**NEMA 23 brushless servo motor, 333 W**

**Who and why**
- Machine builders fit it to positioning stages and gearheads. They want a direct-coupled motor that arrives wired and aligned to their drive.

**Ratings**
- 1.02 N m at stall, 2.5 N m peak, 333 W and 4000 rpm from a 340 V DC bus.
- Rated in air at 25 °C, on a 250 x 250 x 6 mm aluminium plate.
- Shaft load: 89 N sideways at the middle of the key, and 89 N along the axis.
- Bearings: 15,000 h at full speed under the side load. The axial load is occasional.

**Must fit**
- NEMA 23 face: 38.1 mm pilot and four M5 screws on a 47.14 mm square, driven from the motor's side.
- Shaft 9.525 mm, 20 to 25 mm long, with a 3/32 x 1/2 in key.
- Leads 150 to 250 mm long. Power plug: 6 ways at 4.2 mm pitch. Feedback plug: 12 ways at 3 mm.
- The drive reads 1,000 lines per turn with index, three commutation signals and an over-temperature line, all at 5 V.

**Limits**
- 170 mm behind the mounting face, cable bends included; a guard stands there.
- 55 mm is free above the body.
- 1.8 kg.

**Environment and safety**
- Dry, indoor machines with some dust.
- Earthed body. Windings withstand 1500 V AC to the body for one minute.

**Service**
- A failed position sensor can be changed on a bench without realigning the motor to its magnets.

**Business**
- 1,000 a year.
- Unit cost at most €230, for a selling price near €450.
- The maker is a CNC machine shop with a small winding room.
- Tooling for the whole motor: at most €60,000.
- The one coil winder has a 1.5 mm needle, which must reach every turn.

# The design

**1. What the ratings ask**

4000 rpm is 419 rad/s, so 333 W means 0.79 N m at speed. Stall, at 1.02 N m, sets the heat. The side load acts 13.15 mm ahead of the mounting face. With bearing centres 7.8 and 95 mm behind it, the front bearing carries 89 x 108.15 / 87.2 = 110 N and the rear one 21 N.

**2. Spending the 170 mm**

From the front come a 7 mm flange, an 87 mm housing, a 6.5 mm rear plate and a 49.5 mm cover over the feedback: 150 mm in all. Glands in the rear face would add 22.5 mm and then at least 25 mm of cable bend. Even with a cover 15 mm shorter, that comes to about 182 mm. The glands therefore stand on top of the cover, and the leads arch forward.

**3. Torque from a 50 mm core**

The rotor has eight poles and the stator twelve teeth, each with its own coil. A distributed winding would have overlapping end turns, which cost length and hand work, and the needle could not lay it tooth by tooth.

The rotor is 24 mm over its magnets and the stack 56 mm long, so stall asks for 1.02 / (2π x 0.012² x 0.056) = 20 kPa of shear at the rotor's surface. I estimate just under 0.22 N m per ampere, or about 4.7 A at stall. A phase has 96 turns of 0.139 m in 0.63 mm wire, which is 0.74 ohm cold and 1.03 ohm at 120 °C. The loss is 3 x 4.7² x 1.03 = 68 W. A 40 mm stack would need 6.6 A and lose 103 W, which would take the winding past its 140 °C trip.

The magnets sit in two rows on octagonal steel hubs, turned 7.5° to each other. That is half the 15° cogging period. Glass tape over them leaves a 0.5 mm running gap.

**4. Winding with one needle, insulating for 1500 V**

- The slot mouth is 2.2 mm. Two 0.25 mm liner flaps leave 1.7 mm for the 1.5 mm needle.
- Aramid liners stand 3.2 mm beyond the stack. Moulded end insulators carry the wire 3.4 mm above the steel, so it does not crush the liner's edge.
- Each coil ends on two posts. A four-layer ring board joins them, so there are no crossover wires to route by hand.
- The posts pass 2.4 mm from the housing, so an aramid liner stands between.

**5. A housing that carries heat and costs little tooling**

A die-cast housing would compete with the lamination die for the €60,000. An extrusion die is cheap, and the ribs come free. The housing holds about 70.5 cm³; in steel it would add 363 g and bring the motor from an estimated 1.5 kg to 1.86 kg, over the limit. It is 6063-T6 aluminium.

The stack is 0.08 mm larger than its 50 mm bore and is shrunk in. At 110 °C about 0.03 mm of the fit is left. I estimate that this holds 40 N m or more, still to be tested. A 2 mm pin sets the stack's angle.

**6. Sharing the corners with M5 heads**

The mounting screws' heads need the housing's corners. A plain head is 8.5 mm across, a knurled one up to 8.72 mm. Recesses 19.3 mm from the middle would clear the plain head by 0.02 mm and foul the knurled one. They are therefore 18.8 mm from it, which leaves 23.57 - 4.36 - 18.8 = 0.41 mm beside a knurled head. I allow 0.25 mm of that for the extrusion's tolerance. A 4 mm radius inside each recess follows the round head and keeps 2.2 mm of wall to the 52 mm rear bore, where a 0.4 mm radius would leave 0.75 mm.

The end screws must live beside the recesses. At the front, M4 screws keep 1.5 mm of wall to the recess and 1.68 mm to the bore. At the rear the bore opens to 52 mm, where an M4 in the same place would leave 0.38 mm. M3 screws there keep 1.6 mm to both.

At 2 N m an M4 pulls about 2.5 kN. Its thread pushes outward with 2500 x tan 30° = 1.44 kN over 9.3 mm of length, which is 12 MPa, and puts 12 x 2 / 1.5 = 16 MPa into the thinnest wall. The M3 screws load theirs less, and the alloy yields near 170 MPa. The shrink fit adds hoop stress: 0.08 / 50 x 70 GPa = 112 MPa on a rigid stack in an even wall. The peak at the thin places must be worked out before release.

**7. Shaft and bearings**

The front bearing is a 6900, 10 x 22 x 6. A threaded ring clamps its outer ring, and a shoulder and circlip hold the inner, so it locates the shaft both ways. With 30 N of preload its equivalent load is about 120 N. Taking a cautious 2.0 kN rating, life is (2000/120)³ million turns, or 19,000 h. A 19 mm bearing, at 1.7 kN, would give under 12,000 h. A 26 mm one is 2 mm wider and would bring its shoulder up against the front end insulator.

The rear bearing, a 608, slides against a wave washer and follows the warm shaft.

The shaft is 420 stainless. Side load bends it most at the 9.6 mm undercut beside the front bearing's shoulder, where 21.4 N x 85.2 mm from the rear bearing gives 21 MPa. Peak torque adds 14 MPa of shear. With both tripled for the notch, that is 98 MPa combined; even annealed 420 bears about 250 MPa reversed.

**8. A sensor that comes off without its disc**

A complete encoder would take its disc with it, and the alignment too. Here a glass disc stays on the shaft, on a hub locked once after phasing. A bought optical reader slides over the disc from the side until it meets two dowels. An eight-pole ring magnet on the same hub drives three Hall latches on the feedback board.

**9. Cover, earth and leads**

The cover seals with an O-ring squeezed by a sixth. Inside, both cables make a loop, so the wired cover can lie beside the motor while its plugs go in. The earth core is screwed to the rear plate. Spigots, threads and counterbores are masked in anodising, so that the earth reaches the housing, flange and cover. Two thermistors in series, at 140 °C on the winding and 95 °C on the board, make the over-temperature line.

**Making**

- Flange, rear plate, retainer and encoder hub: turned 6061-T6, with milling or drilling where they are not round.
- Cover: milled from 6061-T6 bar, its seal seat turned.
- Housing: extruded, bored and tapped.
- Laminations: stamped M400-50A. At 112,000 a year they earn a progressive die.
- End insulators: moulded PBT-GF30 V0.
- Shaft: turned, then ground between centres.
- Rotor hubs: milled free-cutting steel. Balance rings: turned brass.
- Boards: etched FR4.
- Bought: magnets, bearings, disc, reader, glands, connectors, screws.

**Assembly**

1. Stack the sheets; fit liners, insulators and posts; wind; add wedges, thermistor and winding board; varnish.
2. Press rings and hubs on the shaft, glue and wrap the magnets, balance. Add the front bearing with its flange, the circlip, the retainer and the rear bearing.
3. Heat the housing to 180 °C and lower the stator in. Screw on the rear plate.
4. Guide the rotor in between centres, so the magnets cannot snap to the bore. Screw on the flange.
5. Fit code wheel, reader and feedback board. Connect the wired cover, phase the code wheel and lock it.
6. Close the cover; press in the key.

For a sensor change, the cover and board come off and the reader slides out. The disc is not touched.

**Check against the brief**

| Target | Verdict |
|---|---|
| 1.02 N m stall, 2.5 peak, 333 W at 4000 rpm | To be tested on the rated plate in 25 °C air, at stall with each phase in turn at its 6.6 A crest |
| 89 N shaft loads | Met by calculation: 98 MPa in the shaft against 250; with the axial load, 0.6 x 110 + 0.5 x 119 = 126 N static on the front bearing, against about 1.2 kN |
| 15,000 h | Met by calculation for fatigue: 19,000 h; grease life to be tested |
| Face, shaft, key | Met: pilot, bolt square, shaft (22.5 mm long) and key; 0.16 mm free beside the largest M5 head after the extrusion's tolerance |
| 170 mm length | Met: 150 mm |
| 55 mm above body | Met: about 48 mm |
| Leads and plugs | Met: about 210 mm with plugs |
| Drive signals | Provided; to be tested with the drive |
| 1.8 kg | Estimated 1.5 kg; to be weighed |
| 1500 V | To be tested |
| Earthed body | Provided; resistance to be tested |
| Some dust | To be tested: the cover is sealed, the shaft has only a gap |
| 1.5 mm needle | To be tested: 0.1 mm free on each side in the slot mouth |
| Sensor change | Provided: the disc stays on the shaft; repeatability to be tested |
| €230 unit cost, €60,000 tooling | Not costed; the extrusion, the single mould and the bought reader serve them, but parts, dies and mould must be priced before release |

Weak spots, of which I accept only the first as it stands:

- The mounting screws need an angled key, because the rear plate stands behind their heads.
- There is no shaft seal, only a gap, so the motor is for dry places. If dust gets through in the test, the retainer must take a lip seal.
- If 89 N also acts along the axis all the time, front bearing life falls to about 2,500 h. 15,000 h allows it some 4% of the running time; the buyer has yet to say whether that is enough.
- On a poorer heat path than the rated plate, the thermistors can trip, and the drive then takes the torque off. The motor has no brake, so the load on a vertical stage would drop: such a stage needs a spring-applied brake of its own, which grips before the drive lets go.



design.py (build123d, millimetres) builds the pieces and their assembly, and ends with product, the parts list, where each made piece names the folder of its shop programs. Its other words: bodies: what moves as one, the first standing still; joins: how the copies of a body hold; joints: a tree, each at 0 in the pose drawn; flexible: thin and springy; cables: drawn only; order: each copy with the way it comes from, and how far; show: about six seconds of the product at work; stands: false if it is held, hung or bolted down; mounted: what a wall, door or bench holds; in_place: wound, tied or threaded where it sits; yearly: how many are made in a year; spec: the ratings, loads, sizes and flows of such a product; drives: what moves each axis; tools: tool points with their payload. Part 1 of 2:

FILE: design.py
"""Brushless servo motor, NEMA 23, 333 W: 1.02 N m at stall, 4000 rpm, 340 V DC bus.

Round pieces are built about their own z, which points rearward in the motor; their y points up.
Sizes that end in _y are measured rearward from the mounting face.
"""
from math import atan2, cos, degrees, radians, sin, tan

from build123d import *


# Frame
frame = 57
corner_r = 4
edge_break = 0.7
hole_break = 0.15
lead_in = 0.3
axis_height = frame / 2
flange_t = 7
housing_l = 87
plate_t = 6.5
cover_l = 49.5
plate_y = flange_t + housing_l
cover_y = plate_y + plate_t
spigot_l = 3
spigot_play = 0.03
boss_d = 27

# NEMA 23 face
bolt_square = 47.14
mount_hole_d = 5.1
pilot_d = 38.1
pilot_h = 1.9
pilot_break = 0.4
pilot_root_r = 0.2
output_d = 9.525
output_l = 22.5

# M4 screws through the flange and the cover
screw_d = 4
flange_screw_span = (47.8, 30.6)
screw_hole_d = 4.5
counterbore_d = 7.6
counterbore_h = 4.3
flange_screw_l = 12
flange_thread_l = 11.5
flange_drill_l = 14
cover_screw_l = 50
cover_counterbore_h = 5
thread_mouth_d = 4.5
coarse_pitch = {2: 0.4, 2.5: 0.45, 3: 0.5, 4: 0.7}

# M3 screws through the rear plate, between the housing's wide rear bore and its recesses
plate_screw = (3, 10)
plate_screw_span = (49, 31.4)
plate_hole_d = 3.4
plate_counterbore_d = 6
plate_counterbore_h = 3.3
plate_thread_l = 8.5
plate_drill_l = 10.5
plate_mouth_d = 3.4

# Housing
housing_w = 56.8
recess_at = 18.8  # clears the knurled 8.72 head of an ISO 4762 M5 mounting screw, and the extrusion's tolerance
recess_r = 4  # follows the round head, and keeps the wall to the rear bore
grooves = ((7.5, 11), (14, 17.3))
flank_grooves = grooves[:1]  # the flanks are solid beside the end screws
groove_h = 1.5
rib_r = 0.4
front_bore_d = 49.4
stator_bore_d = 50
rear_bore_d = 52
rating_label = (13, 45, 0.1)
stator_pin = (2, 4)  # ISO 2338, underneath; it clocks the stack
stator_pin_reach = 1  # into the bore
stator_pin_y = 72

# Bearings (bore, outside, width, inner ring's outside), retainer and preload
front_bearing = (10, 22, 6, 13.8)  # 6900
rear_bearing = (8, 22, 7, 12.5)  # 608
ball_d = 3.2
raceway_h = 0.6
seat_d = front_bearing[1]
slide_seat_d = rear_bearing[1] + 0.01  # G6, so that the outer ring can follow the warm shaft
retainer_d = 23  # M23 x 0.75
retainer_pitch = 0.75
retainer_l = 6
retainer_y = -1.2
retainer_break = 0.9
retainer_bore_d = 11.5
retainer_nose_d = 21.5
retainer_nose_l = 1.3
retainer_recess_l = 2.6
pin_hole_d = 3
pin_hole_l = 1.5
pin_hole_span = 16
retainer_turn = 9
mouth_d = 24.3
relief_d = 23.3
relief_l = 1.5
shoulder_d = 19
front_bearing_y = retainer_y + retainer_l
front_shoulder_y = front_bearing_y + front_bearing[2]
front_boss_y = 12.5
rear_bearing_y = 91.5
wave_gap = 1.5
wave_washer = (17, 21.5, 0.25)
wave_squeeze = 0.2
rear_seat_l = rear_bearing_y + rear_bearing[2] + wave_gap - plate_y
tail_hole_d = 15
circlip_groove_d = 9.6  # DIN 471 10 x 1
circlip_groove_l = 1.1
circlip_t = 1
circlip_d = 12.4
circlip_eye = (1.9, 6)

# Stator: 12 teeth, 24 turns of 0.63 wire on each, four coils in series a phase, in star.
# Bare and enamelled copper keeps 3 through air and 3.4 along surfaces from the stack and the frame.
teeth = 12
sheet_t = 0.5
sheets = 112
stack_l = sheets * sheet_t
stack_y = 20
stack_end_y = stack_y + stack_l
shrink_fit = 0.08  # 0.03 of it is left at 110 C
stack_d = stator_bore_d + shrink_fit
stack_notch = (stator_pin[0] + 0.1, stator_pin_reach + 0.2)  # width and depth, for the stator pin
stack_bore_d = 25.4
tooth_w = 3.4
tooth_tip = 13.8
tooth_root = 21.5
slot_mouth = 2.2  # passes the 1.5 winding needle between the liner's two flaps
needle_lane = 1.8  # between two coils
slot_r = 0.3
peg_hole_d = 1.6
peg_r = 22.9
peg_d = 1.4
peg_l = 2
liner_t = 0.25
liner_lap = 3.2  # beyond each end of the stack, for creepage
liner_l = stack_l + 2 * liner_lap
liner_play = 0.1
flap_to = 17.5
wedge_step_l = 0.5
insulator_t = 1.6
insulator_wall = 1.2
insulator_d = 49.1
insulator_bore_d = 25.4
saddle_h = liner_lap + 0.2  # the wire turns on the saddle, above the liner's edge
saddle_core = (7, 1.2)
winding_edge_r = 0.4
insulator_h = 7
cheek_w = 4.4
cheek_h = 5.5
pillar_d = 1.6
pillar_r = 23.3
pillar_h = 9.5
draft = 0.7
post_d = 0.9
post_l = 8
post_hole_d = 1
post_hole_l = 3
post_r = 23.15
post_turn = 7.5  # degrees to each side of a tooth: its coil's start and end
post_boss_d = 2.7
coil_span = (tooth_tip + liner_t, tooth_root - liner_t)
wire_d = 0.63
board_t = 1.6
winding_board_d = 50
winding_board_bore_d = 28
winding_board_y = stack_end_y + pillar_h
post_pad_hole_d = 1.2
phase_pad_hole_d = 1.4
bore_liner_y = stack_end_y + 2.3  # it stands between the posts and the housing
bore_liner_l = 12.5
thermistor = (5, 3, 2)
thermistor_at = 18  # along its coil's end turn
thermistor_angle = 210

# Rotor: 8 poles in two rows, turned half a cogging period to each other
poles = 8
skew = 7.5
hub_flats = 18
hub_bore_d = 12
hub_l = stack_l / 2
magnet_w = 7
magnet_play = 0.2  # along its hub
magnet_l = hub_l - magnet_play
rotor_d = 24
wrap_t = 0.2
balance_d = 23
balance_t = 2

# Shaft
tip_break = 0.7
end_hole = (3, 8, 3.9)  # diameter, depth, mouth of the 60 degree centre
tail_centre = (1.6, 3, 3.2)
key = (25.4 * 3 / 32, 12.7)  # ASME B17.1 square key of keystock for a 3/8 in shaft, 3/32 x 1/2 in
key_fit = 0.02  # the keyway is P9, so that the key stays tight when the torque reverses
keyway = (key[0] - key_fit, key[1], 1.34)  # width, length, depth; underneath
keyway_from_tip = 3
front_journal_d = front_bearing[0] + 0.005  # k5
front_journal_y = 0.8
abutment_d = 12.8
collar_d = 15
collar_y = 14
hub_seat_d = hub_bore_d + 0.03
hub_seat_y = stack_y - balance_t
neck_d = 11
neck_y = stack_end_y + balance_t + 0.5
rear_journal_d = rear_bearing[0] + 0.005  # k5
tail_step_d = 7.8
tail_step_y = rear_bearing_y + rear_bearing[2] + 0.5
tail_bore_d = 6
tail_d = tail_bore_d - 0.02
tail_y = 105.5
tail_end_y = 114.5
undercut = (1, 0.2)  # width and depth at ground shoulders

# Rear face of the rear plate
rim_d = 50
rim_l = 4.5
rim_play = 0.06
plate_h = plate_t + rim_l
encoder_y = cover_y + rim_l
o_ring = (47, 1.5)
o_groove_d = 47.5  # squeezes the ring by a sixth
o_groove_l = 2
o_groove_from = 1.2
fitting_r = 18
sensor_hole_d = 6  # passes the thermistor's plug
sensor_r = 16.5
earth_r = 19.5
earth_angle = -35
earth_screw = (3, 6)
lug_t = 0.8
lug_d = 5.6
lug_crimp_l = 5
lug_reach = 5.2
lug_barrel = (3.4, 7)
lug_turn = -95
lock_washer_t = 0.4
small_thread_l = 5.8
small_drill_l = 7

# Encoder: 1000 lines with index, and three Hall latches over an 8-pole ring
code_hub_d = 13
code_hub_l = 5
code_bore_d = 8
code_neck_d = code_bore_d - 0.04
code_neck_l = 4
code_flat = 3.7  # clocks the ring magnet to the index
code_turn = 270
set_screw = (3, 3)
set_screw_at = code_hub_l / 2
disc_d = 25.4
disc_t = 1
code_track_r = 11
index_track_r = 9.3
disc_y = tail_y + code_hub_l
ring_magnet_d = 15
reader_angle = 120
reader_span = (8, 19.5)
reader_w = 12
reader_h = 9
reader_gap = 1.8
reader_ear_t = 3
reader_ear_w = 5.2
reader_screw = (2, 8)
reader_screws = ((16, 8.5), (16, -8.5))
reader_dowels = ((16, 4), (16, -4))
reader_dowel = (2, 6)  # ISO 2338
reader_dowel_in = 4
reader_groove = (2.05, 2.3)  # width and depth
reader_pins = [(17.5, 2 * k) for k in range(-2, 3)]
reader_pin_l = 2.4
reader_socket = (2.4, 10.4, 2.8)  # 5 ways at 2.0
reader_socket_floor = 0.4
standoff_angles = (70, 180, 290)
standoff_l = 12
standoff_flats = 5
board_screw = (2.5, 5)
board_hole_d = 2.7
feedback_board_d = 43
feedback_board_flat = 10.5
feedback_board_y = encoder_y + standoff_l
pin_d = 0.5
pin_hole_board_d = 0.75
socket_at = (-1, -11)  # Milli-Grid, 2 x 6 at 2.0
socket_rim = (4.65, 4.3)  # length and width of a header beyond its outer pins
socket_h = 6.4
socket_wall = 1
socket_floor = 1.5
socket_ways = [(2 * k - 5, row) for k in range(6) for row in (-1, 1)]
sensor_ways = [(-1, 0), (1, 0)]
board_plug_head = 2.3
board_plug_l = socket_h - socket_floor + board_plug_head

# Phase connector: Mini-Fit, 3 ways at 4.2, latching. Its header stands on the winding board, in a window of the rear plate.
phase_r = 16.7
phase_body = (13.8, 5.4, 11.6)
phase_socket_l = 12.8
phase_pin_d = 1.1
phase_tail_l = 3.5
phase_catch = (1.2, 3)  # height and length
phase_crimp_l = 6
window_r = 2.7
window_corners = ((-1, -5.4), (1, -5.4), (3.2, -1.3), (3.2, 1.3), (1, 5.4), (-1, 5.4))  # centres of its radii, from the header's middle

# Cover and glands
pocket_d = 49.4
pocket_l = 46
seal_bore_l = 6
seal_lead_in = (1.4, 15)  # length and angle to ISO 3601-2
pry_notch = (20, 1.8, 1)  # diameter, reach and depth, in each flank
gland_d = 16  # M16 x 1.5
gland_pitch = 1.5
gland_thread_l = 8
gland_x = 12
gland_y = 137.5
gland_flats = 19
gland_corner_d = 21
gland_hex_h = 5
gland_nut_from = 5.9
gland_nut_hex_h = 9.5
gland_dome_d = 18.2
gland_dome_r = 3.2
gland_h = 22.5
gland_bore_d = 10
gland_hole_l = 17
gland_cap_t = 2
gland_seal_l = 8
gland_seal_d = 12
gland_squeeze = 1.2

# Cables: points in the motor's frame, from the top of the gland to the end of the sleeve
power_d = 7.2
feedback_d = 6
core_d = 2.4
signal_d = 1.2
sensor_lead_d = 0.8
jacket_start = axis_height + 20
power_way = [(-gland_x, gland_y, frame + gland_h), (-8.5, 135.5, 89), (-2, 127.5, 95), (-3.5, 107.5, 100.5), (-10, 85, 100.5),
             (-17, 74.5, 97.5), (-25, 66, 91.5), (-30, 59, 82), (-32.5, 51, 70.5), (-33.5, 38, 51), (-35, 28, 37)]
feedback_way = [(gland_x, gland_y, frame + gland_h), (11.5, 134, 89), (8.5, 116.5, 94), (-9.5, 92, 89), (-24, 84, 80.5),
                (-36, 76.5, 67), (-41, 71, 57), (-43, 65.5, 49.5), (-43.5, 55, 38), (-40, 45, 29), (-36.5, 38, 23)]
feedback_bow = (4.5, 0, 0)
power_label = (55, 40)  # from and to, measured back from the cable's end
feedback_label = (49.5, 39.5)
label_t = 0.15
power_sleeve = ((36, 8.3), (30, 8.3), (24, 8.3), (18, 8.4), (12, 7.9), (6, 8), (0, 7.8))  # place, diameter
feedback_sleeve = ((38, 6.8), (32, 7.2), (26, 7.2), (19, 7.2), (13, 7), (6, 6.8), (0, 6.6))

# Power plug: Mini-Fit Jr receptacle, 2 x 3 at 4.2
power_plug_at = ((-50, 3.5, 29.5), (103, -16, -15))
power_pitch = 4.2
power_body = (13.8, 9.6, 11.6)
power_silo = (3.7, 8.4)
power_ribs = (-5.4, -4.6, -3.8, -3, -0.4, 0.4, 4.2)
power_ways = [(k * power_pitch, row * power_pitch / 2) for row in (1, -1) for k in (-1, 0, 1)]
power_used = [power_ways[k] for k in (0, 1, 2, 5, 4)]
power_contact = (2.6, 14)
latch_w = 3.4
latch_hook = 0.55  # of the silos' length
phase_ways = [(k * power_pitch, 0) for k in (-1, 0, 1)]

# Feedback plug: Micro-Fit receptacle, 2 x 6 at 3.0
feedback_plug_at = ((-43.3, 7.5, 11.85), (131, -40, 49))
feedback_pitch = 3
feedback_body = (18.65, 6.85, 7)
feedback_silo = (2.5, 7)
feedback_ways = [((k - 2.5) * feedback_pitch, row * feedback_pitch / 2) for k in range(6) for row in (1, -1)]
feedback_contact = (1.7, 10)
plug_lip = 0.5

on_base = (Align.CENTER, Align.CENTER, Align.MIN)
from_top = (Align.CENTER, Align.CENTER, Align.MAX)


def polar(r, angle):
    return r * cos(radians(angle)), r * sin(radians(angle))


def rotated(points, angle):
    c, s = polar(1, angle)
    return [(x * c - y * s, x * s + y * c) for x, y in points]


def corners_of(w, h):
    return [(sx * w / 2, sy * h / 2) for sx, sy in ((1, 1), (-1, 1), (-1, -1), (1, -1))]


def chamfered(corners):
    """(diameter, z) points of a turned outline; a third number breaks that corner at 45 degrees."""
    points = []
    for k, (d, z, *size) in enumerate(corners):
        if not size:
            points.append((d, z))
            continue
        for other in (corners[k - 1], corners[(k + 1) % len(corners)]):
            way = Vector((other[0] - d) / 2, other[1] - z).normalized() * size[0]
            points.append((d + 2 * way.X, z + way.Y))
    return points


def half_section(corners):
    with BuildSketch(Plane.XZ) as section:
        Polygon(*[(d / 2, z) for d, z in chamfered(corners)], align=None)
    return section.sketch


def frame_square(z=0):
    with BuildSketch(Plane.XY.offset(z)) as square:
        RectangleRounded(frame, frame, corner_r)
    return square.sketch


mount_holes = corners_of(bolt_square, bolt_square)
flange_screw_holes = corners_of(*flange_screw_span)
plate_screw_holes = corners_of(*plate_screw_span)
standoff_holes = [polar(fitting_r, a) for a in standoff_angles]
earth_hole = polar(earth_r, earth_angle)
sensor_hole = polar(sensor_r, thermistor_angle)
window_centres = [(phase_r + x, y) for x, y in window_corners]
phase_holes = [(phase_r, x) for x, _ in phase_ways]
reader_screw_holes = rotated(reader_screws, reader_angle)
reader_dowel_holes = rotated(reader_dowels, reader_angle)
tooth_angles = [k * 360 / teeth for k in range(teeth)]
peg_holes = [(peg_r, 0), (-peg_r, 0)]
post_angles = [a + side * post_turn for a in tooth_angles for side in (-1, 1)]
post_holes = [polar(post_r, a) for a in post_angles]
pin_holes = [(pin_hole_span / 2, 0), (-pin_hole_span / 2, 0)]
socket_holes = [(socket_at[0] + x, socket_at[1] + y) for x, y in socket_ways]
sensor_pin_holes = [(sensor_hole[0] + x, sensor_hole[1] + y) for x, y in rotated(sensor_ways, thermistor_angle + 90)]
reader_pin_holes = rotated(reader_pins, reader_angle)


# ---------------------------------------------------------------- frame

flange_pilot = [(mouth_d, -pilot_h), (pilot_d, -pilot_h, pilot_break), (pilot_d, 0)]
flange_back = [(shoulder_d, front_boss_y), (boss_d, front_boss_y, lead_in), (boss_d, flange_t + spigot_l),
               (front_bore_d - spigot_play, flange_t + spigot_l, lead_in), (front_bore_d - spigot_play, flange_t)]
mouth_l = (mouth_d - retainer_d) / 2
relief_y = front_bearing_y - lead_in - relief_l


def make_front_flange():
    with BuildPart() as flange:
        extrude(frame_square(), amount=flange_t)
        chamfer(flange.faces().sort_by(Axis.Z)[0].edges(), edge_break)
        revolve(half_section(flange_pilot + flange_back[::-1] + [(shoulder_d, -pilot_h)]), Axis.Z)
        revolve(half_section([(0, -pilot_h), (mouth_d, -pilot_h), (retainer_d, mouth_l - pilot_h), (retainer_d, relief_y), (relief_d, relief_y),
                              (relief_d, relief_y + relief_l), (seat_d, relief_y + relief_l, lead_in), (seat_d, front_shoulder_y),
                              (shoulder_d, front_shoulder_y), (shoulder_d, front_boss_y), (0, front_boss_y)]), Axis.Z, mode=Mode.SUBTRACT)
        fillet(flange.edges().filter_by(GeomType.CIRCLE).filter_by_position(Axis.Z, 0, 0).sort_by(SortBy.RADIUS)[-1], pilot_root_r)
        with Locations(Plane.XY.rotated((180, 0, 0))):
            with Locations(*mount_holes):
                CounterSinkHole(mount_hole_d / 2, mount_hole_d / 2 + hole_break, flange_t, 90)
            with Locations(*flange_screw_holes):
                CounterBoreHole(screw_hole_d / 2, counterbore_d / 2, counterbore_h)
                CounterSinkHole(counterbore_d / 2, counterbore_d / 2 + hole_break, counterbore_h, 90)
    return flange.part


retainer_outside = [(shoulder_d, retainer_l), (retainer_nose_d, retainer_l, 0.2), (retainer_nose_d, retainer_l - retainer_nose_l),
                    (retainer_d, retainer_l - retainer_nose_l - retainer_pitch), (retainer_d, 0, retainer_break), (retainer_bore_d, 0)]
retainer_inside = [(shoulder_d, retainer_l), (shoulder_d, retainer_l - retainer_recess_l),
                   (retainer_bore_d, retainer_l - retainer_recess_l), (retainer_bore_d, 0)]


def make_bearing_retainer():
    with BuildPart() as retainer:
        revolve(half_section(retainer_outside + retainer_inside[-2:0:-1]), Axis.Z)
        with Locations(*pin_holes):
            Cylinder(pin_hole_d / 2, pin_hole_l, align=on_base, mode=Mode.SUBTRACT)
        with Locations(*[(x, y, pin_hole_l) for x, y in pin_holes]):
            Cone(pin_hole_d / 2, 0, pin_hole_d / 2 / tan(radians(59)), align=on_base, mode=Mode.SUBTRACT)
    return retainer.part


def housing_side(spans):
    top, floor = housing_w / 2, housing_w / 2 - groove_h
    half = [p for a, b in spans for p in ((a, top), (a, floor), (b, floor), (b, top))] + [(recess_at, top)]
    return [(recess_at, recess_at)] + half[::-1] + [(-x, y) for x, y in half]


def housing_outline():
    """Top and underside have a land and four ribs, each flank a land and two wide ribs."""
    return [p for k, spans in enumerate((grooves, flank_grooves) * 2) for p in rotated(housing_side(spans), 90 * k)]


housing_bore = [(rear_bore_d + 2, housing_l), (rear_bore_d, housing_l, lead_in), (rear_bore_d, stack_end_y + 2 - flange_t),
                (stator_bore_d, stack_end_y - flange_t), (stator_bore_d, stack_y - flange_t), (front_bore_d, stack_y - flange_t),
                (front_bore_d, 0, lead_in), (front_bore_d + 2, 0)]


def make_housing():
    with BuildPart() as housing:
        with BuildSketch() as profile:
            Polygon(*housing_outline(), align=None)
            fillet([v for v in profile.vertices() if max(abs(v.X), abs(v.Y)) > recess_at + 1], rib_r)
            fillet([v for v in profile.vertices() if max(abs(v.X), abs(v.Y)) < recess_at + 1], recess_r)
        extrude(amount=housing_l)
        revolve(half_section([(0, housing_l + 1), (rear_bore_d + 2, housing_l + 1), *housing_bore, (front_bore_d + 2, -1), (0, -1)]), Axis.Z, mode=Mode.SUBTRACT)
        with Locations(Plane.XY.rotated((180, 0, 0))), Locations(*flange_screw_holes):
            CounterSinkHole(screw_d / 2, thread_mouth_d / 2, flange_thread_l, 90)
            Hole((screw_d - coarse_pitch[screw_d]) / 2, flange_drill_l)
        with Locations(Plane.XY.offset(housing_l)), Locations(*plate_screw_holes):
            CounterSinkHole(plate_screw[0] / 2, plate_mouth_d / 2, plate_thread_l, 90)
            Hole((plate_screw[0] - coarse_pitch[plate_screw[0]]) / 2, plate_drill_l)
        with Locations(Location((0, -housing_w / 2, stator_pin_y - flange_t), (90, 0, 0))):
            CounterSinkHole(stator_pin[0] / 2, stator_pin[0] / 2 + lead_in, housing_w / 4, 90)
    return housing.part


plate_front = [(slide_seat_d, -spigot_l), (rear_bore_d - spigot_play, -spigot_l, lead_in), (rear_bore_d - spigot_play, 0)]
plate_rim = [(tail_hole_d, plate_h), (rim_d - rim_play, plate_h, lead_in), (rim_d - rim_play, plate_t)]
plate_bore = [(rear_bore_d, -spigot_l), (slide_seat_d, -spigot_l, lead_in), (slide_seat_d, rear_seat_l), (tail_hole_d, rear_seat_l), (tail_hole_d, plate_h)]
plate_taps = ((reader_screw[0], reader_screw_holes), (board_screw[0], standoff_holes), (earth_screw[0], [earth_hole]))


def make_rear_plate():
    with BuildPart() as plate:
        extrude(frame_square(), amount=plate_t)
        chamfer(plate.edges().group_by(Axis.Z)[0] + plate.edges().group_by(Axis.Z)[-1], edge_break)
        revolve(half_section([(0, -spigot_l), *plate_front[1:], *plate_rim[:0:-1], (0, plate_h)]), Axis.Z)
        with BuildSketch(Plane.XY.offset(-spigot_l)):
            Polygon(*window_centres, align=None)
            offset(amount=window_r)
            with Locations(sensor_hole):
                Circle(sensor_hole_d / 2)
        extrude(amount=plate_h + spigot_l, mode=Mode.SUBTRACT)
        chamfer([e for end in (0, -1) for mouth in plate.faces().sort_by(Axis.Z)[end].inner_wires() for e in mouth.edges()], lead_in)
        revolve(half_section([(0, -spigot_l), *plate_bore, (0, plate_h)]), Axis.Z, mode=Mode.SUBTRACT)
        with BuildSketch(Plane.XY.offset(plate_t + o_groove_from)):
            Circle(rim_d / 2)
            Circle(o_groove_d / 2, mode=Mode.SUBTRACT)
        extrude(amount=o_groove_l, mode=Mode.SUBTRACT)
        with Locations(Plane.XY.rotated((180, 0, 0))), Locations(*mount_holes):
            CounterSinkHole(screw_d / 2, thread_mouth_d / 2, plate_t, 90)
        with Locations(Plane.XY.offset(plate_t)), Locations(*plate_screw_holes):
            CounterBoreHole(plate_hole_d / 2, plate_counterbore_d / 2, plate_counterbore_h, plate_t)
        with Locations(Plane.XY.offset(plate_h)):
            with Locations(*reader_dowel_holes):
                CounterSinkHole(reader_dowel[0] / 2, reader_dowel[0] / 2 + lead_in, reader_dowel_in + 0.5, 90)
                Hole(reader_dowel[0] / 2 - 0.05, reader_dowel_in + 1.2)
            for d, holes in plate_taps:
                with Locations(*holes):
                    Hole(d / 2, small_thread_l)
                    Hole((d - coarse_pitch[d]) / 2, small_drill_l)
    return plate.part


gland_holes = [(x, gland_y - cover_y) for x in (gland_x, -gland_x)]
seal_bore = [(rim_d + 2 * seal_lead_in[0] * tan(radians(seal_lead_in[1])), 0), (rim_d, seal_lead_in[0]), (rim_d, seal_bore_l), (pocket_d, seal_bore_l)]
pry_notches = [(side * (frame / 2 + pry_notch[0] / 2 - pry_notch[1]), 0) for side in (1, -1)]


def make_encoder_cover():
    with BuildPart() as cover:
        extrude(frame_square(), amount=cover_l)
        chamfer(cover.edges().group_by(Axis.Z)[0] + cover.edges().group_by(Axis.Z)[-1], edge_break)
        revolve(half_section([(0, 0), *seal_bore, (pocket_d, pocket_l), (0, pocket_l)]), Axis.Z, mode=Mode.SUBTRACT)
        with Locations(*pry_notches):
            Cylinder(pry_notch[0] / 2, pry_notch[2], align=on_base, mode=Mode.SUBTRACT)
        with Locations(Plane.XY.offset(cover_l)), Locations(*mount_holes):
            CounterBoreHole(screw_hole_d / 2, counterbore_d / 2, cover_counterbore_h, cover_l)
        with Locations(*[Location((x, frame / 2, z), (-90, 0, 0)) for x, z in gland_holes]):
            CounterSinkHole(gland_d / 2, gland_d / 2 + lead_in, gland_hole_l, 90)
    return cover.part


def make_rating_label():
    with BuildPart() as label:
        with BuildSketch():
            RectangleRounded(*rating_label[:2], 1.5)
        extrude(amount=rating_label[2])
    return label.part


# ---------------------------------------------------------------- stator

def beside_slot(x, gap):
    """So far out along a tooth, at the edge of a gap of that width in the middle of the next slot."""
    half_pitch = radians(180 / teeth)
    return x, x * tan(half_pitch) - gap / 2 / cos(half_pitch)


def other_side(points):
    """Mirrored in the middle of the slot."""
    return rotated([(x, -y) for x, y in points[::-1]], 360 / teeth)


def slot_outline(inset=0, mouth=slot_mouth):
    """The slot between the tooth along x and the next one, open to the bore."""
    tip, root, flank = tooth_tip + inset, tooth_root - inset, tooth_w / 2 + inset
    side = [beside_slot(stack_bore_d / 2 - 1, mouth), beside_slot(tip, mouth), (tip, flank), (root, flank)]
    return side + [beside_slot(root, 0)] + other_side(side)


slot_rounded = (2, 3, 5, 6)


def slot_face(inset=0):
    points = slot_outline(inset)
    with BuildSketch() as slot:
        Polygon(*points, align=None)
        fillet([slot.vertices().sort_by_distance((*points[k], 0))[0] for k in slot_rounded], slot_r)
    return slot.sketch


notch_floor = stator_bore_d / 2 - stack_notch[1]


def notch_face():
    with BuildSketch() as notch:
        with Locations((0, -notch_floor)):
            RectangleRounded(stack_notch[0], 2 * stack_notch[1], slot_r, align=(Align.CENTER, Align.MAX))
    return notch.sketch


def make_lamination():
    slot, notch = slot_face(), notch_face()
    with BuildPart() as lamination:
        with BuildSketch():
            Circle(stack_d / 2)
            Circle(stack_bore_d / 2, mode=Mode.SUBTRACT)
            with PolarLocations(0, teeth):
                add(slot, mode=Mode.SUBTRACT)
            with Locations(*peg_holes):
                Circle(peg_hole_d / 2, mode=Mode.SUBTRACT)
            add(notch, mode=Mode.SUBTRACT)
        extrude(amount=sheet_t)
    return lamination.part


flap_gap = needle_lane - 2 * liner_t


def make_slot_liner():
    """Its two flaps stand out through the slot's mouth for winding, and are then tucked in over the coils."""
    slot, lip_gap = slot_face(), slot_mouth + 2 * liner_t
    flap = [beside_slot(tooth_tip, lip_gap), beside_slot(coil_span[0], lip_gap), beside_slot(coil_span[0], needle_lane),
            beside_slot(flap_to, needle_lane), beside_slot(flap_to, flap_gap), beside_slot(tooth_tip, flap_gap)]
    with BuildPart() as liner:
        with BuildSketch():
            add(slot)
            Polygon(*slot_outline(liner_t, lip_gap), align=None, mode=Mode.SUBTRACT)
            Circle(tooth_tip, mode=Mode.SUBTRACT)
            for side in (flap, other_side(flap)):
                Polygon(*side, align=None)
        extrude(amount=liner_l)
    return liner.part


def make_slot_wedge():
    """A strip folded to a U: it shuts the needle's lane, lies between the two phases down to the slot's floor, and locks behind the flaps."""
    outer = [(coil_span[0], flap_gap), (flap_to, flap_gap), (flap_to + wedge_step_l, needle_lane), (coil_span[1], needle_lane)]
    inner = [(x + shift, gap - 2 * liner_t) for (x, gap), shift in zip(outer, (liner_t, 0, 0, 0))]
    leg = [beside_slot(*p) for p in outer + inner[::-1]]
    with BuildPart() as wedge:
        with BuildSketch():
            Polygon(*leg, *other_side(leg), align=None)
        extrude(amount=liner_l)
    return wedge.part


def make_end_insulator():
    slot, notch = slot_face(-liner_play), notch_face()
    wall_at, cheek_to, saddle_w = tooth_root + liner_play, tooth_tip - liner_play, tooth_w - 2 * liner_play
    lean, wall_h = tan(radians(draft)), insulator_h - insulator_t
    with BuildPart() as insulator:
        with BuildSketch():
            Circle(insulator_d / 2)
            Circle(insulator_bore_d / 2, mode=Mode.SUBTRACT)
            with PolarLocations(0, teeth):
                add(slot, mode=Mode.SUBTRACT)
            add(notch, mode=Mode.SUBTRACT)
        extrude(amount=insulator_t)
        top = Plane.XY.offset(insulator_t)
        with BuildSketch(top):
            RegularPolygon(wall_at + insulator_wall, teeth, major_radius=False, rotation=180 / teeth)
        extrude(amount=wall_h, taper=draft)
        with Locations(top):
            with Locations(*post_holes):
                Cone(post_boss_d / 2, post_boss_d / 2 - wall_h * lean, wall_h, align=on_base)
            with PolarLocations(pillar_r, teeth // 2, 180 / teeth):
                Cone(pillar_d / 2, pillar_d / 2 - (pillar_h - insulator_t) * lean, pillar_h - insulator_t, align=on_base)
        with BuildSketch(top):
            RegularPolygon(wall_at, teeth, major_radius=False, rotation=180 / teeth)
        extrude(amount=wall_h, taper=-draft, mode=Mode.SUBTRACT)
        with BuildSketch(top):
            with PolarLocations((insulator_bore_d / 2 + cheek_to) / 2, teeth):
                Rectangle(cheek_to - insulator_bore_d / 2, cheek_w)
        extrude(amount=cheek_h - insulator_t, taper=draft)
        with BuildSketch(*[Plane((*polar(cheek_to - slot_r, a), insulator_t), x_dir=polar(1, a + 90), z_dir=polar(1, a)) for a in tooth_angles]) as saddle:
            Trapezoid(saddle_w, saddle_h - insulator_t, 90 - draft, align=(Align.CENTER, Align.MIN))
            fillet(saddle.vertices().group_by(Axis.Y)[-1], winding_edge_r)
        extrude(amount=wall_at - cheek_to + 2 * slot_r)
        with BuildSketch():
            with PolarLocations((cheek_to + wall_at) / 2, teeth):
                SlotOverall(*saddle_core)
        extrude(amount=saddle_h - insulator_wall, taper=draft, mode=Mode.SUBTRACT)
        with Locations(Plane.XY.offset(insulator_h)), Locations(*post_holes):
            Hole(post_hole_d / 2, post_hole_l)
        with Locations(*peg_holes):
            Cylinder(peg_d / 2, peg_l, align=from_top)
        chamfer(insulator.edges().group_by(Axis.Z)[0], lead_in)
    return insulator.part


coil_window = (tooth_w + 2 * liner_t, stack_l + 2 * saddle_h)


def coil_build(x):
    return beside_slot(x, needle_lane)[1] - coil_window[0] / 2


def make_coil():
    """Layers of 10, 8, 5 and 1 turns, stepped back from the needle's lane."""
    with BuildPart() as coil:
        for x in coil_span:
            with BuildSketch(Plane.YZ.offset(x)):
                RectangleRounded(*[size + 2 * coil_build(x) for size in coil_window], coil_build(x) + 0.5)
        loft()
        with BuildSketch(Plane.YZ):
            Rectangle(*coil_window)
        extrude(amount=tooth_root, mode=Mode.SUBTRACT)
    return coil.part


def make_pin(d, length):
    with BuildPart() as pin:
        Cylinder(d / 2, length, align=on_base)
        chamfer(pin.edges().filter_by(GeomType.CIRCLE), 0.2)
    return pin.part


def make_thermistor():
    with BuildPart() as bead:
        Box(*thermistor, align=on_base)
        fillet(bead.edges().filter_by(Axis.X).group_by(Axis.Z)[-1], thermistor[2] / 2)
    return bead.part


board_notch = (0, -winding_board_d / 2)  # in line with the stack's notch, for the key of the soldering jig


def make_winding_board():
    with BuildPart() as board:
        with BuildSketch():
            Circle(winding_board_d / 2)
            Circle(winding_board_bore_d / 2, mode=Mode.SUBTRACT)
            with Locations(board_notch):
                Circle(stack_notch[0] / 2, mode=Mode.SUBTRACT)
            with Locations(*post_holes):
                Circle(post_pad_hole_d / 2, mode=Mode.SUBTRACT)
            with Locations(*phase_holes):
                Circle(phase_pad_hole_d / 2, mode=Mode.SUBTRACT)
        extrude(amount=board_t)
    return board.part


# ---------------------------------------------------------------- rotor

shaft_front = [(0, -output_l), (output_d, -output_l, tip_break), (output_d, front_journal_y), (front_journal_d, front_journal_y + 0.5),
               (front_journal_d, front_shoulder_y), (abutment_d, front_shoulder_y, 0.2), (abutment_d, collar_y),
               (collar_d, collar_y, lead_in), (collar_d, hub_seat_y)]
shaft_rear = [(0, tail_end_y), (tail_d, tail_end_y, lead_in), (tail_d, tail_y), (tail_step_d, tail_y, 0.2), (tail_step_d, tail_step_y + 0.5),
              (rear_journal_d, tail_step_y), (rear_journal_d, rear_bearing_y), (neck_d, rear_bearing_y, 0.2), (neck_d, neck_y + 1.5),
              (hub_seat_d, neck_y), (hub_seat_d, hub_seat_y), (collar_d, hub_seat_y)]
shaft_grooves = [  # root diameter, from, to
    (circlip_groove_d, front_bearing_y - circlip_groove_l, front_bearing_y),
    (front_journal_d - 2 * undercut[1], front_shoulder_y - undercut[0], front_shoulder_y),
    (hub_seat_d - 2 * undercut[1], hub_seat_y, hub_seat_y + undercut[0]),
    (rear_journal_d - 2 * undercut[1], rear_bearing_y, rear_bearing_y + undercut[0]),
    (tail_d - 2 * undercut[1], tail_y, tail_y + undercut[0])]
keyway_y = keyway_from_tip + keyway[1] / 2 - output_l


def centre_hole(size, z, inward):
    d, depth, mouth = size
    return half_section([(0, z), (mouth, z), (d, z + inward * (mouth - d) / 2 / tan(radians(30))), (d, z + inward * depth),
                         (0, z + inward * (depth + d / 2 / tan(radians(59))))])


def make_shaft():
    with BuildPart() as shaft:
        revolve(half_section(shaft_front + shaft_rear[-2::-1]), Axis.Z)
        for d, start, end in shaft_grooves:
            revolve(half_section([(d, start), (collar_d, start), (collar_d, end), (d, end)]), Axis.Z, mode=Mode.SUBTRACT)
        revolve(centre_hole(end_hole, -output_l, 1), Axis.Z, mode=Mode.SUBTRACT)
        revolve(centre_hole(tail_centre, tail_end_y, -1), Axis.Z, mode=Mode.SUBTRACT)
        with BuildSketch(Plane.XZ.offset(output_d / 2)):
            with Locations((0, keyway_y)):
                SlotOverall(keyway[1], keyway[0], rotation=90)
        extrude(amount=-keyway[2], mode=Mode.SUBTRACT)
    return shaft.part


def make_shaft_key():
    with BuildPart() as bar:
        with BuildSketch():
            SlotOverall(key[1], key[0], rotation=90)
        extrude(amount=key[0])
        chamfer(bar.edges().group_by(Axis.Z)[0] + bar.edges().group_by(Axis.Z)[-1], hole_break)
    return bar.part


def make_rotor_hub():
    with BuildPart() as hub:
        with BuildSketch():
            RegularPolygon(hub_flats / 2, poles, major_radius=False, rotation=180 / poles)
            Circle(hub_bore_d / 2, mode=Mode.SUBTRACT)
        extrude(amount=hub_l)
        chamfer(hub.edges().filter_by(GeomType.CIRCLE), lead_in)
    return hub.part


def make_magnet():
    with BuildPart() as magnet:
        with BuildSketch():
            Circle(rotor_d / 2)
            with Locations((hub_flats / 2, 0)):
                Rectangle(rotor_d, magnet_w, align=(Align.MIN, Align.CENTER), mode=Mode.INTERSECT)
        extrude(amount=magnet_l)
    return magnet.part


balance_section = [(hub_bore_d, 0), (balance_d, 0), (balance_d, balance_t, lead_in), (hub_bore_d, balance_t, lead_in)]


def make_balance_ring():
    with BuildPart() as ring:
        revolve(half_section(balance_section), Axis.Z)
    return ring.part


def make_ring(bore_d, outside_d, length):
    with BuildPart() as ring:
        with BuildSketch():
            Circle(outside_d / 2)
            Circle(bore_d / 2, mode=Mode.SUBTRACT)
        extrude(amount=length)
    return ring.part


def make_inner_ring(bore_d, outside_d, width, land_d):
    with BuildPart() as ring:
        revolve(half_section([(bore_d, 0, lead_in), (land_d, 0), (land_d, width), (bore_d, width, lead_in)]), Axis.Z)
        with Locations((0, 0, width / 2)):
            Torus(land_d / 2 + ball_d / 2 - raceway_h, ball_d / 2 + 0.02, mode=Mode.SUBTRACT)
    return ring.part


def make_outer_ring(bore_d, outside_d, width, land_d):
    """With its balls and its two seals, which lie a little below the faces."""
    lip_d, seal_d, sunk = land_d + 0.5, outside_d - 3.4, 0.25
    with BuildPart() as ring:
        revolve(half_section([(lip_d, sunk), (seal_d, sunk), (seal_d, 0), (outside_d, 0, lead_in), (outside_d, width, lead_in),
                              (seal_d, width), (seal_d, width - sunk), (lip_d, width - sunk)]), Axis.Z)
        with Locations((0, 0, width / 2)):
            Torus(land_d / 2 + ball_d / 2 - raceway_h, ball_d / 2)
    return ring.part


def make_circlip():
    with BuildPart() as clip:
        with BuildSketch():
            with Locations((0, -0.4)):
                Circle(circlip_d / 2)
            with Locations(circlip_eye, (-circlip_eye[0], circlip_eye[1])):
                Circle(1.6)
                Circle(0.75, mode=Mode.SUBTRACT)
            Circle(circlip_groove_d / 2, mode=Mode.SUBTRACT)
            Rectangle(1, 8, align=(Align.CENTER, Align.MIN), mode=Mode.SUBTRACT)
        extrude(amount=circlip_t)
    return clip.part


def make_wave_washer():
    bore_d, outside_d, t = wave_washer
    rise = (wave_gap + wave_squeeze - t) / 2
    rims = [Edge.make_spline([Vector(*polar(d / 2, a), rise * (1 + cos(radians(3 * a)))) for a in range(0, 360, 10)], periodic=True) for d in (bore_d, outside_d)]
    with BuildPart() as washer:
        extrude(Face.make_surface_from_curves(*rims), amount=t, dir=(0, 0, 1))
    return washer.part


# ---------------------------------------------------------------- feedback

code_hub_outside = [(tail_bore_d, code_hub_l + code_neck_l), (code_neck_d, code_hub_l + code_neck_l, lead_in), (code_neck_d, code_hub_l),
                    (code_hub_d, code_hub_l, 0.2), (code_hub_d, 0)]


def make_encoder_hub():
    with BuildPart() as hub:
        revolve(half_section(code_hub_outside + [(tail_bore_d, 0, lead_in)]), Axis.Z)
        with BuildSketch(Plane.YZ):
            with Locations((0, set_screw_at)):
                Circle(set_screw[0] / 2)
        extrude(amount=code_hub_d, mode=Mode.SUBTRACT)
        with Locations((code_flat, 0, code_hub_l + disc_t)):
            Box(code_bore_d, code_bore_d, code_neck_l, align=(Align.MIN, Align.CENTER, Align.MIN), mode=Mode.SUBTRACT)
    return hub.part


def make_code_disc():
    """Chrome on glass. It is centred under a microscope and glued, with its index at the hub's flat."""
    with BuildPart() as disc:
        with BuildSketch():
            Circle(disc_d / 2)
            Circle(code_bore_d / 2, mode=Mode.SUBTRACT)
        extrude(amount=disc_t)
        with BuildSketch(Plane.XY.offset(disc_t)):
            with PolarLocations(code_track_r, 40):
                Rectangle(1.6, 0.6)
            with Locations((index_track_r, 0)):
                Rectangle(0.8, 0.6)  # index
        extrude(amount=-0.05, mode=Mode.SUBTRACT)
    return disc.part


def make_commutation_magnet():
    with BuildPart() as ring:
        with BuildSketch():
            Circle(code_bore_d / 2)
            with Locations((code_flat + (code_bore_d - code_neck_d) / 2, 0)):
                Rectangle(code_bore_d, code_bore_d, align=(Align.MAX, Align.CENTER), mode=Mode.INTERSECT)
        bore = extrude(amount=code_neck_l - disc_t, mode=Mode.PRIVATE)
        Cylinder(ring_magnet_d / 2, code_neck_l - disc_t, align=on_base)
        add(bore, mode=Mode.SUBTRACT)
    return ring.part


def make_encoder_reader():
    """It slides over the disc from the side, in two grooves, until their ends meet the dowels."""
    near, far = reader_span
    with BuildPart() as reader:
        with Locations(((near + far) / 2, 0)):
            Box(far - near, reader_w, reader_h, align=on_base)
        with BuildSketch():
            with Locations((reader_screws[0][0], 0)):
                SlotCenterToCenter(2 * reader_screws[0][1], reader_ear_w, rotation=90)
            with Locations(*reader_screws):
                Circle(reader_screw[0] / 2 + 0.2, mode=Mode.SUBTRACT)
        extrude(amount=reader_ear_t)
        with Locations((0, 0, disc_y + disc_t / 2 - encoder_y)):
            Cylinder(disc_d / 2 + 0.6, reader_gap, mode=Mode.SUBTRACT)
        with BuildSketch():
            for x, y in reader_dowels:
                SlotCenterPoint((near, y), (x, y), reader_groove[0])
                with Locations((near, y)):
                    RegularPolygon(reader_groove[0] / 2 + 0.5, 4)  # lead-in
        extrude(amount=reader_groove[1], mode=Mode.SUBTRACT)
        with Locations(*[(x, y, reader_h) for x, y in reader_pins]):
            Cylinder(pin_d / 2, reader_pin_l, align=on_base)
    return reader.part


def make_reader_socket():
    with BuildPart() as strip:
        with Locations(reader_pins[2]):
            Box(*reader_socket, align=from_top)
        with Locations(*reader_pins):
            Cylinder(pin_d / 2, board_t + 1, align=on_base)
        with Locations(*[(x, y, -reader_socket_floor) for x, y in reader_pins]):
            Cylinder(pin_d / 2, reader_socket[2], align=from_top, mode=Mode.SUBTRACT)
        with Locations(*[(x, y, -reader_socket[2]) for x, y in reader_pins]):
            Cone(1.5 * pin_d, pin_d / 2, pin_d, align=on_base, mode=Mode.SUBTRACT)  # funnels that find the pins
    return strip.part

def make_feedback_board():
    with BuildPart() as board:
        with BuildSketch():
            Circle(feedback_board_d / 2)
            with Locations((feedback_board_flat, 0)):
                Rectangle(feedback_board_d, feedback_board_d, align=(Align.MIN, Align.CENTER), mode=Mode.SUBTRACT)
            with Locations(*standoff_holes):
                Circle(board_hole_d / 2, mode=Mode.SUBTRACT)
            with Locations(*socket_holes, *sensor_pin_holes, *reader_pin_holes):
                Circle(pin_hole_board_d / 2, mode=Mode.SUBTRACT)
        extrude(amount=board_t)
    return board.part


def make_standoff():
    d, length = board_screw
    with BuildPart() as standoff:
        with BuildSketch():
            RegularPolygon(standoff_flats / 2, 6, major_radius=False)
        extrude(amount=standoff_l)
        Cylinder(d / 2, length, align=from_top)
        with Locations((0, 0, standoff_l)):
            Hole(d / 2, length + 1)
    return standoff.part


def socket_room(ways):
    return [2 * max(way[k] for way in ways) + socket_rim[k] - 2 * socket_wall for k in (0, 1)]


def make_board_socket(ways):
    length, w = socket_room(ways)
    with BuildPart() as shroud:
        Box(length + 2 * socket_wall, w + 2 * socket_wall, socket_h, align=on_base)
        with Locations((0, 0, socket_floor)):
            Box(length, w, socket_h, align=on_base, mode=Mode.SUBTRACT)
        with Locations((0, w / 2, socket_floor + 1)):
            Box(length / 4 + 0.2, 2 * socket_wall, socket_h, align=on_base, mode=Mode.SUBTRACT)  # keyway
        with Locations(*[(x, y, -board_t - 1) for x, y in ways]):
            Cylinder(pin_d / 2, socket_h + board_t, align=on_base)
    return shroud.part


def make_board_plug(ways):
    length, w = socket_room(ways)
    with BuildPart() as plug:
        Box(length, w, board_plug_l, align=on_base)
        chamfer(plug.faces().sort_by(Axis.Z)[0].edges(), lead_in)
        with Locations((0, w / 2, 1.2)):
            Box(length / 4, 1.6 * socket_wall, board_plug_l - 1.2, align=on_base)  # key
        with Locations(*ways):
            Cylinder(pin_d / 2, socket_h - socket_floor - 0.5, align=on_base, mode=Mode.SUBTRACT)
        with Locations(*[(x, y, board_plug_l) for x, y in ways]):
            Box(1.4, 1.4, board_plug_head - 0.3, align=from_top, mode=Mode.SUBTRACT)
    return plug.part


# ---------------------------------------------------------------- seals, earth and screws

def make_o_ring():
    with BuildPart() as ring:
        Torus(sum(o_ring) / 2, o_ring[1] / 2)
    return ring.part


def make_earth_lug():
    with BuildPart() as lug:
        with BuildSketch():
            Circle(lug_d / 2)
            Rectangle(lug_reach, lug_barrel[0] - 0.4, align=(Align.MIN, Align.CENTER))
            Circle(earth_screw[0] / 2 + 0.1, mode=Mode.SUBTRACT)
        extrude(amount=lug_t)
        with Locations((lug_reach, 0)):
            Cylinder(lug_barrel[0] / 2, lug_barrel[1], align=on_base)
        with Locations((lug_reach, 0, lug_barrel[1])):
            Hole(core_d / 2, lug_crimp_l)
    return lug.part


def make_lock_washer():
    with BuildPart() as washer:
        with BuildSketch():
            Circle(3)
            Circle(earth_screw[0] / 2 + 0.1, mode=Mode.SUBTRACT)
            with PolarLocations(3, 6):
                Rectangle(1.4, 1.2, mode=Mode.SUBTRACT)
        extrude(amount=lock_washer_t)
    return washer.part


cap_heads = {2: (3.8, 1.5), 2.5: (4.5, 2), 3: (5.5, 2.5), 4: (7, 3)}  # ISO 4762: head, key


def make_cap_screw(d, length):
    head_d, key = cap_heads[d]
    with BuildPart() as screw:
        revolve(half_section([(0, -length), (d, -length, 0.12 * d), (d, 0), (head_d, 0), (head_d, d, 0.1 * d), (0, d)]), Axis.Z)
        with BuildSketch(Plane.XY.offset(d)):
            RegularPolygon(key / 2, 6, major_radius=False)
        extrude(amount=-0.55 * d, mode=Mode.SUBTRACT)
        with Locations((0, 0, d)):
            Cone(key / 2 - 0.1, key * 0.6, key / 10 + 0.1, align=from_top, mode=Mode.SUBTRACT)
    return screw.part


def make_set_screw():
    d, length = set_screw
    with BuildPart() as screw:
        revolve(half_section([(0, -length), (d, -length, 0.12 * d), (d, 0), (0, 0)]), Axis.Z)
        with BuildSketch():
            RegularPolygon(d / 4, 6, major_radius=False)
        extrude(amount=-1.2, mode=Mode.SUBTRACT)
    return screw.part


# ---------------------------------------------------------------- glands, cable fittings and plugs

def make_gland_body():
    top = gland_h - gland_cap_t
    with BuildPart() as body:
        with BuildSketch():
            RegularPolygon(gland_flats / 2, 6, major_radius=False)
        extrude(amount=gland_hex_h)
        revolve(half_section([(0, 0), (gland_corner_d, 0, lead_in), (gland_corner_d, gland_hex_h, 0.8), (0, gland_hex_h)]), Axis.Z, mode=Mode.INTERSECT)
        revolve(half_section([(0, -gland_thread_l), (gland_d, -gland_thread_l, 0.8), (gland_d, 1), (gland_d - 1, 1), (gland_d - 1, top), (0, top)]), Axis.Z)
        with Locations((0, 0, top)):
            CounterBoreHole(gland_bore_d / 2, gland_seal_d / 2, gland_seal_l)
    return body.part


def make_gland_nut():
    height = gland_h - gland_nut_from
    with BuildPart() as nut:
        with BuildSketch():
            RegularPolygon(gland_flats / 2, 6, major_radius=False)
        extrude(amount=gland_nut_hex_h + 1)
        revolve(half_section([(0, 0), (gland_corner_d, 0, 0.6), (gland_corner_d, gland_nut_hex_h - 0.6), (gland_dome_d, gland_nut_hex_h + 0.8),
                              (0, gland_nut_hex_h + 0.8)]), Axis.Z, mode=Mode.INTERSECT)
        Cylinder(gland_dome_d / 2, height, align=on_base)
        fillet(nut.edges().group_by(Axis.Z)[-1], gland_dome_r)
        Cylinder((gland_d - 1) / 2, height - gland_cap_t, align=on_base, mode=Mode.SUBTRACT)
        with Locations((0, 0, height)):
            CounterSinkHole(gland_bore_d / 2, gland_bore_d / 2 + 0.4, gland_cap_t, 90)
    return nut.part


def make_gland_seal(cable_d):
    """At its free length; the nut squeezes it onto the cable."""
    with BuildPart() as seal:
        revolve(half_section([(cable_d, 0), (gland_seal_d, 0), (gland_seal_d, gland_seal_l + gland_squeeze), (cable_d, gland_seal_l + gland_squeeze)]), Axis.Z)
    return seal.part


def cable_line(way):
    return Edge.make_spline([Vector(p) for p in way], [Vector(0, 0, 1), (Vector(way[-1]) - Vector(way[-2])).normalized()], scale=False)


def across(line, back):
    """The plane across a cable, so far back from its end."""
    u = 1 - max(back, 0) / line.length
    way = line % u
    return Plane(line @ u - way * min(back, 0), z_dir=way, x_dir=Vector(0, 1, 0).cross(way))


power_line, feedback_line = cable_line(power_way), cable_line(feedback_way)


def make_wrapper(line, cable_d, stations):
    """A sleeve or label on a cable, through (place, diameter) stations; its origin is the cable's end."""
    first, last = stations[0][0] + 1, stations[-1][0] - 1
    bore = [(first + (last - first) * k / 8, cable_d) for k in range(9)]
    with BuildPart() as wrapper:
        for rings, mode in ((stations, Mode.ADD), (bore, Mode.SUBTRACT)):
            for back, d in rings:
                with BuildSketch(Pos(-(line @ 1)) * across(line, back).location):
                    Circle(d / 2)
            loft(mode=mode)
    return wrapper.part


def make_cable_label(line, cable_d, span):
    return make_wrapper(line, cable_d, [(span[0] + (span[1] - span[0]) * k / 3, cable_d + 2 * label_t) for k in range(4)])


def latch(body, silo_l):
    """The side view of a plug's rocking latch, which lies underneath"""
    under, length = -body[1] / 2, body[2]
    with BuildSketch(Plane.YZ) as side:
        Polygon((under, length - 2), (under, length), (under - 1.3, length), (under - 1.3, length + latch_hook * silo_l), (under - 0.5, length + latch_hook * silo_l),
                (under - 1.3, length + 0.8 * silo_l), (under - 2.2, length + 0.8 * silo_l), (under - 2.2, length / 2), (under - 3, 1), (under - 2.1, 1),
                (under - 1.3, length / 2), (under - 1.3, length - 2), align=None)
    return side.sketch


def make_power_plug():
    w, h, length = power_body
    with BuildPart() as plug:
        Box(w, h, length, align=on_base)
        Box(w + 0.6, h + 0.6, 1, align=on_base)
        with Locations(*[(x, h / 2, 1) for x in power_ribs]):
            Box(0.3, 0.3, length - 1, align=on_base)
        with BuildSketch(Plane.XY.offset(length)) as silos:
            with Locations(*power_ways):
                Rectangle(power_silo[0], power_silo[0])
            keyed = [(x + side * power_silo[0] / 2, y + power_silo[0] / 2, 0) for x, y in (power_ways[k] for k in (0, 1, 5)) for side in (-1, 1)]
            chamfer([silos.vertices().sort_by_distance(p)[0] for p in keyed], 0.8)
        extrude(amount=power_silo[1])
        extrude(latch(power_body, power_silo[1]), amount=latch_w / 2, both=True)
        with Locations(*power_ways):
            Box(3.4, 3.4, length - 1, align=on_base, mode=Mode.SUBTRACT)
            Box(power_contact[0], power_contact[0], length + power_silo[1] - plug_lip, align=on_base, mode=Mode.SUBTRACT)
            Box(1.9, 1.9, length + power_silo[1], align=on_base, mode=Mode.SUBTRACT)
    return plug.part


def phase_silos(z, w):
    """The middle one has two corners bevelled, so that the plug goes in one way only."""
    with BuildSketch(Plane.XY.offset(z)) as silos:
        Rectangle(w, w)
        chamfer(silos.vertices().group_by(Axis.Y)[-1], 0.8)
        with Locations(*phase_ways[::2]):
            Rectangle(w, w)
    return silos.sketch


def make_phase_socket():
    length, w, _ = phase_body
    floor, catch_z = phase_socket_l - power_silo[1] - 0.2, phase_socket_l - latch_hook * power_silo[1] + 0.05
    with BuildPart() as header:
        Box(length, w, phase_socket_l, align=on_base)
        chamfer(header.faces().sort_by(Axis.Z)[-1].edges(), lead_in)
        extrude(phase_silos(floor, power_silo[0] + 0.1), amount=phase_socket_l, mode=Mode.SUBTRACT)
        with BuildSketch(Plane.YZ):
            Polygon((-w / 2, catch_z), (-w / 2, catch_z + phase_catch[1]), (-w / 2 - phase_catch[0], catch_z + 0.5), (-w / 2 - phase_catch[0], catch_z), align=None)
        extrude(amount=latch_w / 2, both=True)
        with Locations(*[(x, y, -phase_tail_l) for x, y in phase_ways]):
            Cylinder(phase_pin_d / 2, phase_tail_l + phase_socket_l - 1.5, align=on_base)
    return header.part


def make_phase_plug():
    """With its three crimp sockets."""
    with BuildPart() as plug:
        Box(*phase_body, align=on_base)
        extrude(phase_silos(phase_body[2], power_silo[0]), amount=power_silo[1])
        chamfer(plug.edges().group_by(Axis.Z)[-1], lead_in)
        extrude(latch(phase_body, power_silo[1]), amount=latch_w / 2, both=True)
        with Locations(*phase_ways):
            Box(3.4, 3.4, phase_crimp_l - 1, align=on_base, mode=Mode.SUBTRACT)
            Cylinder(core_d / 2, phase_crimp_l + 3, align=on_base, mode=Mode.SUBTRACT)
        with Locations(*[(x, y, power_plug_l) for x, y in phase_ways]):
            CounterSinkHole(phase_pin_d / 2, phase_pin_d / 2 + lead_in, power_silo[1], 90)
    return plug.part


def make_feedback_plug():
    w, h, length = feedback_body
    with BuildPart() as plug:
        Box(w, h, length, align=on_base)
        with Locations((0, 0, 0), (0, 0, 1)):
            Box(w, h + 0.5, 0.5, align=on_base)
        with Locations(*[(side * (w / 2 - 0.5), -h / 2, z) for side in (-1, 1) for z in (0, 3.5)]):
            Box(1, 2.3, 1, align=on_base)
        with BuildSketch(Plane.XY.offset(length)) as silos:
            with Locations(*feedback_ways):
                Rectangle(feedback_silo[0], feedback_silo[0])
            chamfer(silos.vertices().group_by(Axis.Y)[1], 0.4)
        extrude(amount=feedback_silo[1])
        extrude(latch(feedback_body, feedback_silo[1]), amount=1.5, both=True)
        with Locations(*feedback_ways):
            Box(2.3, 2.3, length - 1, align=on_base, mode=Mode.SUBTRACT)
            Box(feedback_contact[0], feedback_contact[0], length + feedback_silo[1] - plug_lip, align=on_base, mode=Mode.SUBTRACT)
            Box(1.2, 1.2, length + feedback_silo[1], align=on_base, mode=Mode.SUBTRACT)
    return plug.part


def make_contact(w, length):
    with BuildPart() as contact:
        Box(w, w, length, align=from_top)
        Box(0.45 * w, 0.45 * w, length / 2, align=from_top, mode=Mode.SUBTRACT)
    return contact.part


# ---------------------------------------------------------------- places

def station(y, turn=0, at=(0, 0)):
    """On the motor's axis, or beside it, with z rearward."""
    return Plane((0, y, axis_height), x_dir=(-1, 0, 0), z_dir=(0, 1, 0)).location * Location(at, (0, 0, turn))


forward = Rot(0, 180, 0)
socket_y = feedback_board_y + board_t
lug_place = station(encoder_y + lock_washer_t, earth_angle + lug_turn, earth_hole)
board_plug_place = station(socket_y + socket_floor, 0, socket_at)
sensor_socket_place = station(socket_y, thermistor_angle + 90, sensor_hole)
sensor_plug_place = sensor_socket_place * Pos(Z=socket_floor)
thermistor_place = station(stack_end_y + saddle_h + coil_build(thermistor_at), thermistor_angle, polar(thermistor_at, thermistor_angle)) * Rot(0, -180 / teeth, 0)
phase_socket_place = station(winding_board_y + board_t, 90, (phase_r, 0))
phase_plug_place = phase_socket_place * Pos(Z=phase_socket_l + phase_body[2]) * forward
power_plug_place, feedback_plug_place = Location(*power_plug_at), Location(*feedback_plug_at)
power_plug_l, feedback_plug_l = power_body[2] + power_silo[1], feedback_body[2] + feedback_silo[1]
rotor_rows = ((stack_y, -skew / 2), (stack_y + hub_l, skew / 2))

if __name__ == "__main__":
    lamination, insulator, coil, post = make_lamination(), make_end_insulator(), make_coil(), make_pin(post_d, post_l)
    liner, wedge, lock_washer = make_slot_liner(), make_slot_wedge(), make_lock_washer()
    hub, magnet, balance_ring, dowel, standoff = make_rotor_hub(), make_magnet(), make_balance_ring(), make_pin(*reader_dowel), make_standoff()
    flange_screw, plate_fixing, cover_screw = make_cap_screw(screw_d, flange_screw_l), make_cap_screw(*plate_screw), make_cap_screw(screw_d, cover_screw_l)
    reader_fixing, board_fixing = make_cap_screw(*reader_screw), make_cap_screw(*board_screw)
    gland_body, gland_nut = make_gland_body(), make_gland_nut()
    power_socket, feedback_socket = make_contact(*power_contact), make_contact(*feedback_contact)
    seal_z = frame + gland_h - gland_cap_t - gland_seal_l
    assembly = Compound(children=[
        station(0) * make_front_flange(),  # Front flange-1
        station(retainer_y, retainer_turn) * make_bearing_retainer(),  # Bearing retainer-1
        station(flange_t) * make_housing(),  # Housing-1
        Location((0, stator_pin_y, axis_height - stator_bore_d / 2 + stator_pin_reach - stator_pin[1])) * make_pin(*stator_pin),  # Stator pin-1
        station(plate_y) * make_rear_plate(),  # Rear plate-1
        station(cover_y) * make_encoder_cover(),  # Encoder cover-1
        Location((housing_w / 2, flange_t + housing_l / 2, axis_height), (0, 90, 0)) * make_rating_label(),  # Rating label-1
        *[station(counterbore_h, 30, p) * forward * flange_screw for p in flange_screw_holes],  # Flange screw
        *[station(cover_y - plate_counterbore_h, 0, p) * plate_fixing for p in plate_screw_holes],  # Plate screw
        *[station(cover_y + cover_l - cover_counterbore_h, 0, p) * cover_screw for p in mount_holes],  # Cover screw
        station(cover_y + o_groove_from + o_groove_l / 2) * make_o_ring(),  # Cover seal-1
        *[station(stack_y + k * sheet_t) * lamination for k in range(sheets)],  # Lamination
        *[station(stack_y - liner_lap, a) * liner for a in tooth_angles],  # Slot liner
        *[station(stack_y - liner_lap, a) * wedge for a in tooth_angles],  # Slot wedge
        station(stack_y) * forward * insulator,  # End insulator-1
        station(stack_end_y) * insulator,  # End insulator-2
        *[station(stack_y + stack_l / 2, a) * coil for a in tooth_angles],  # Coil
        *[station(stack_end_y + insulator_h - post_hole_l, 0, p) * post for p in post_holes],  # Terminal post
        station(winding_board_y) * make_winding_board(),  # Winding board-1
        thermistor_place * make_thermistor(),  # Thermistor-1
        station(bore_liner_y) * make_ring(rear_bore_d - 2 * liner_t, rear_bore_d, bore_liner_l),  # Bore liner-1
        station(0) * make_shaft(),  # Shaft-1
        Location((0, keyway_y, axis_height - output_d / 2 + keyway[2] - key[0])) * make_shaft_key(),  # Shaft key-1
        *[station(y, turn) * hub for y, turn in rotor_rows],  # Rotor hub
        *[station(y + magnet_play / 2, turn + k * 360 / poles) * magnet for y, turn in rotor_rows for k in range(poles)],  # Magnet
        station(stack_y) * forward * balance_ring,  # Balance ring-1
        station(stack_end_y + balance_t) * forward * balance_ring,  # Balance ring-2
        station(stack_y) * make_ring(rotor_d, rotor_d + 2 * wrap_t, stack_l),  # Magnet wrap-1
        station(front_bearing_y) * make_inner_ring(*front_bearing),  # Front bearing inner ring-1
        station(front_bearing_y) * make_outer_ring(*front_bearing),  # Front bearing outer ring-1
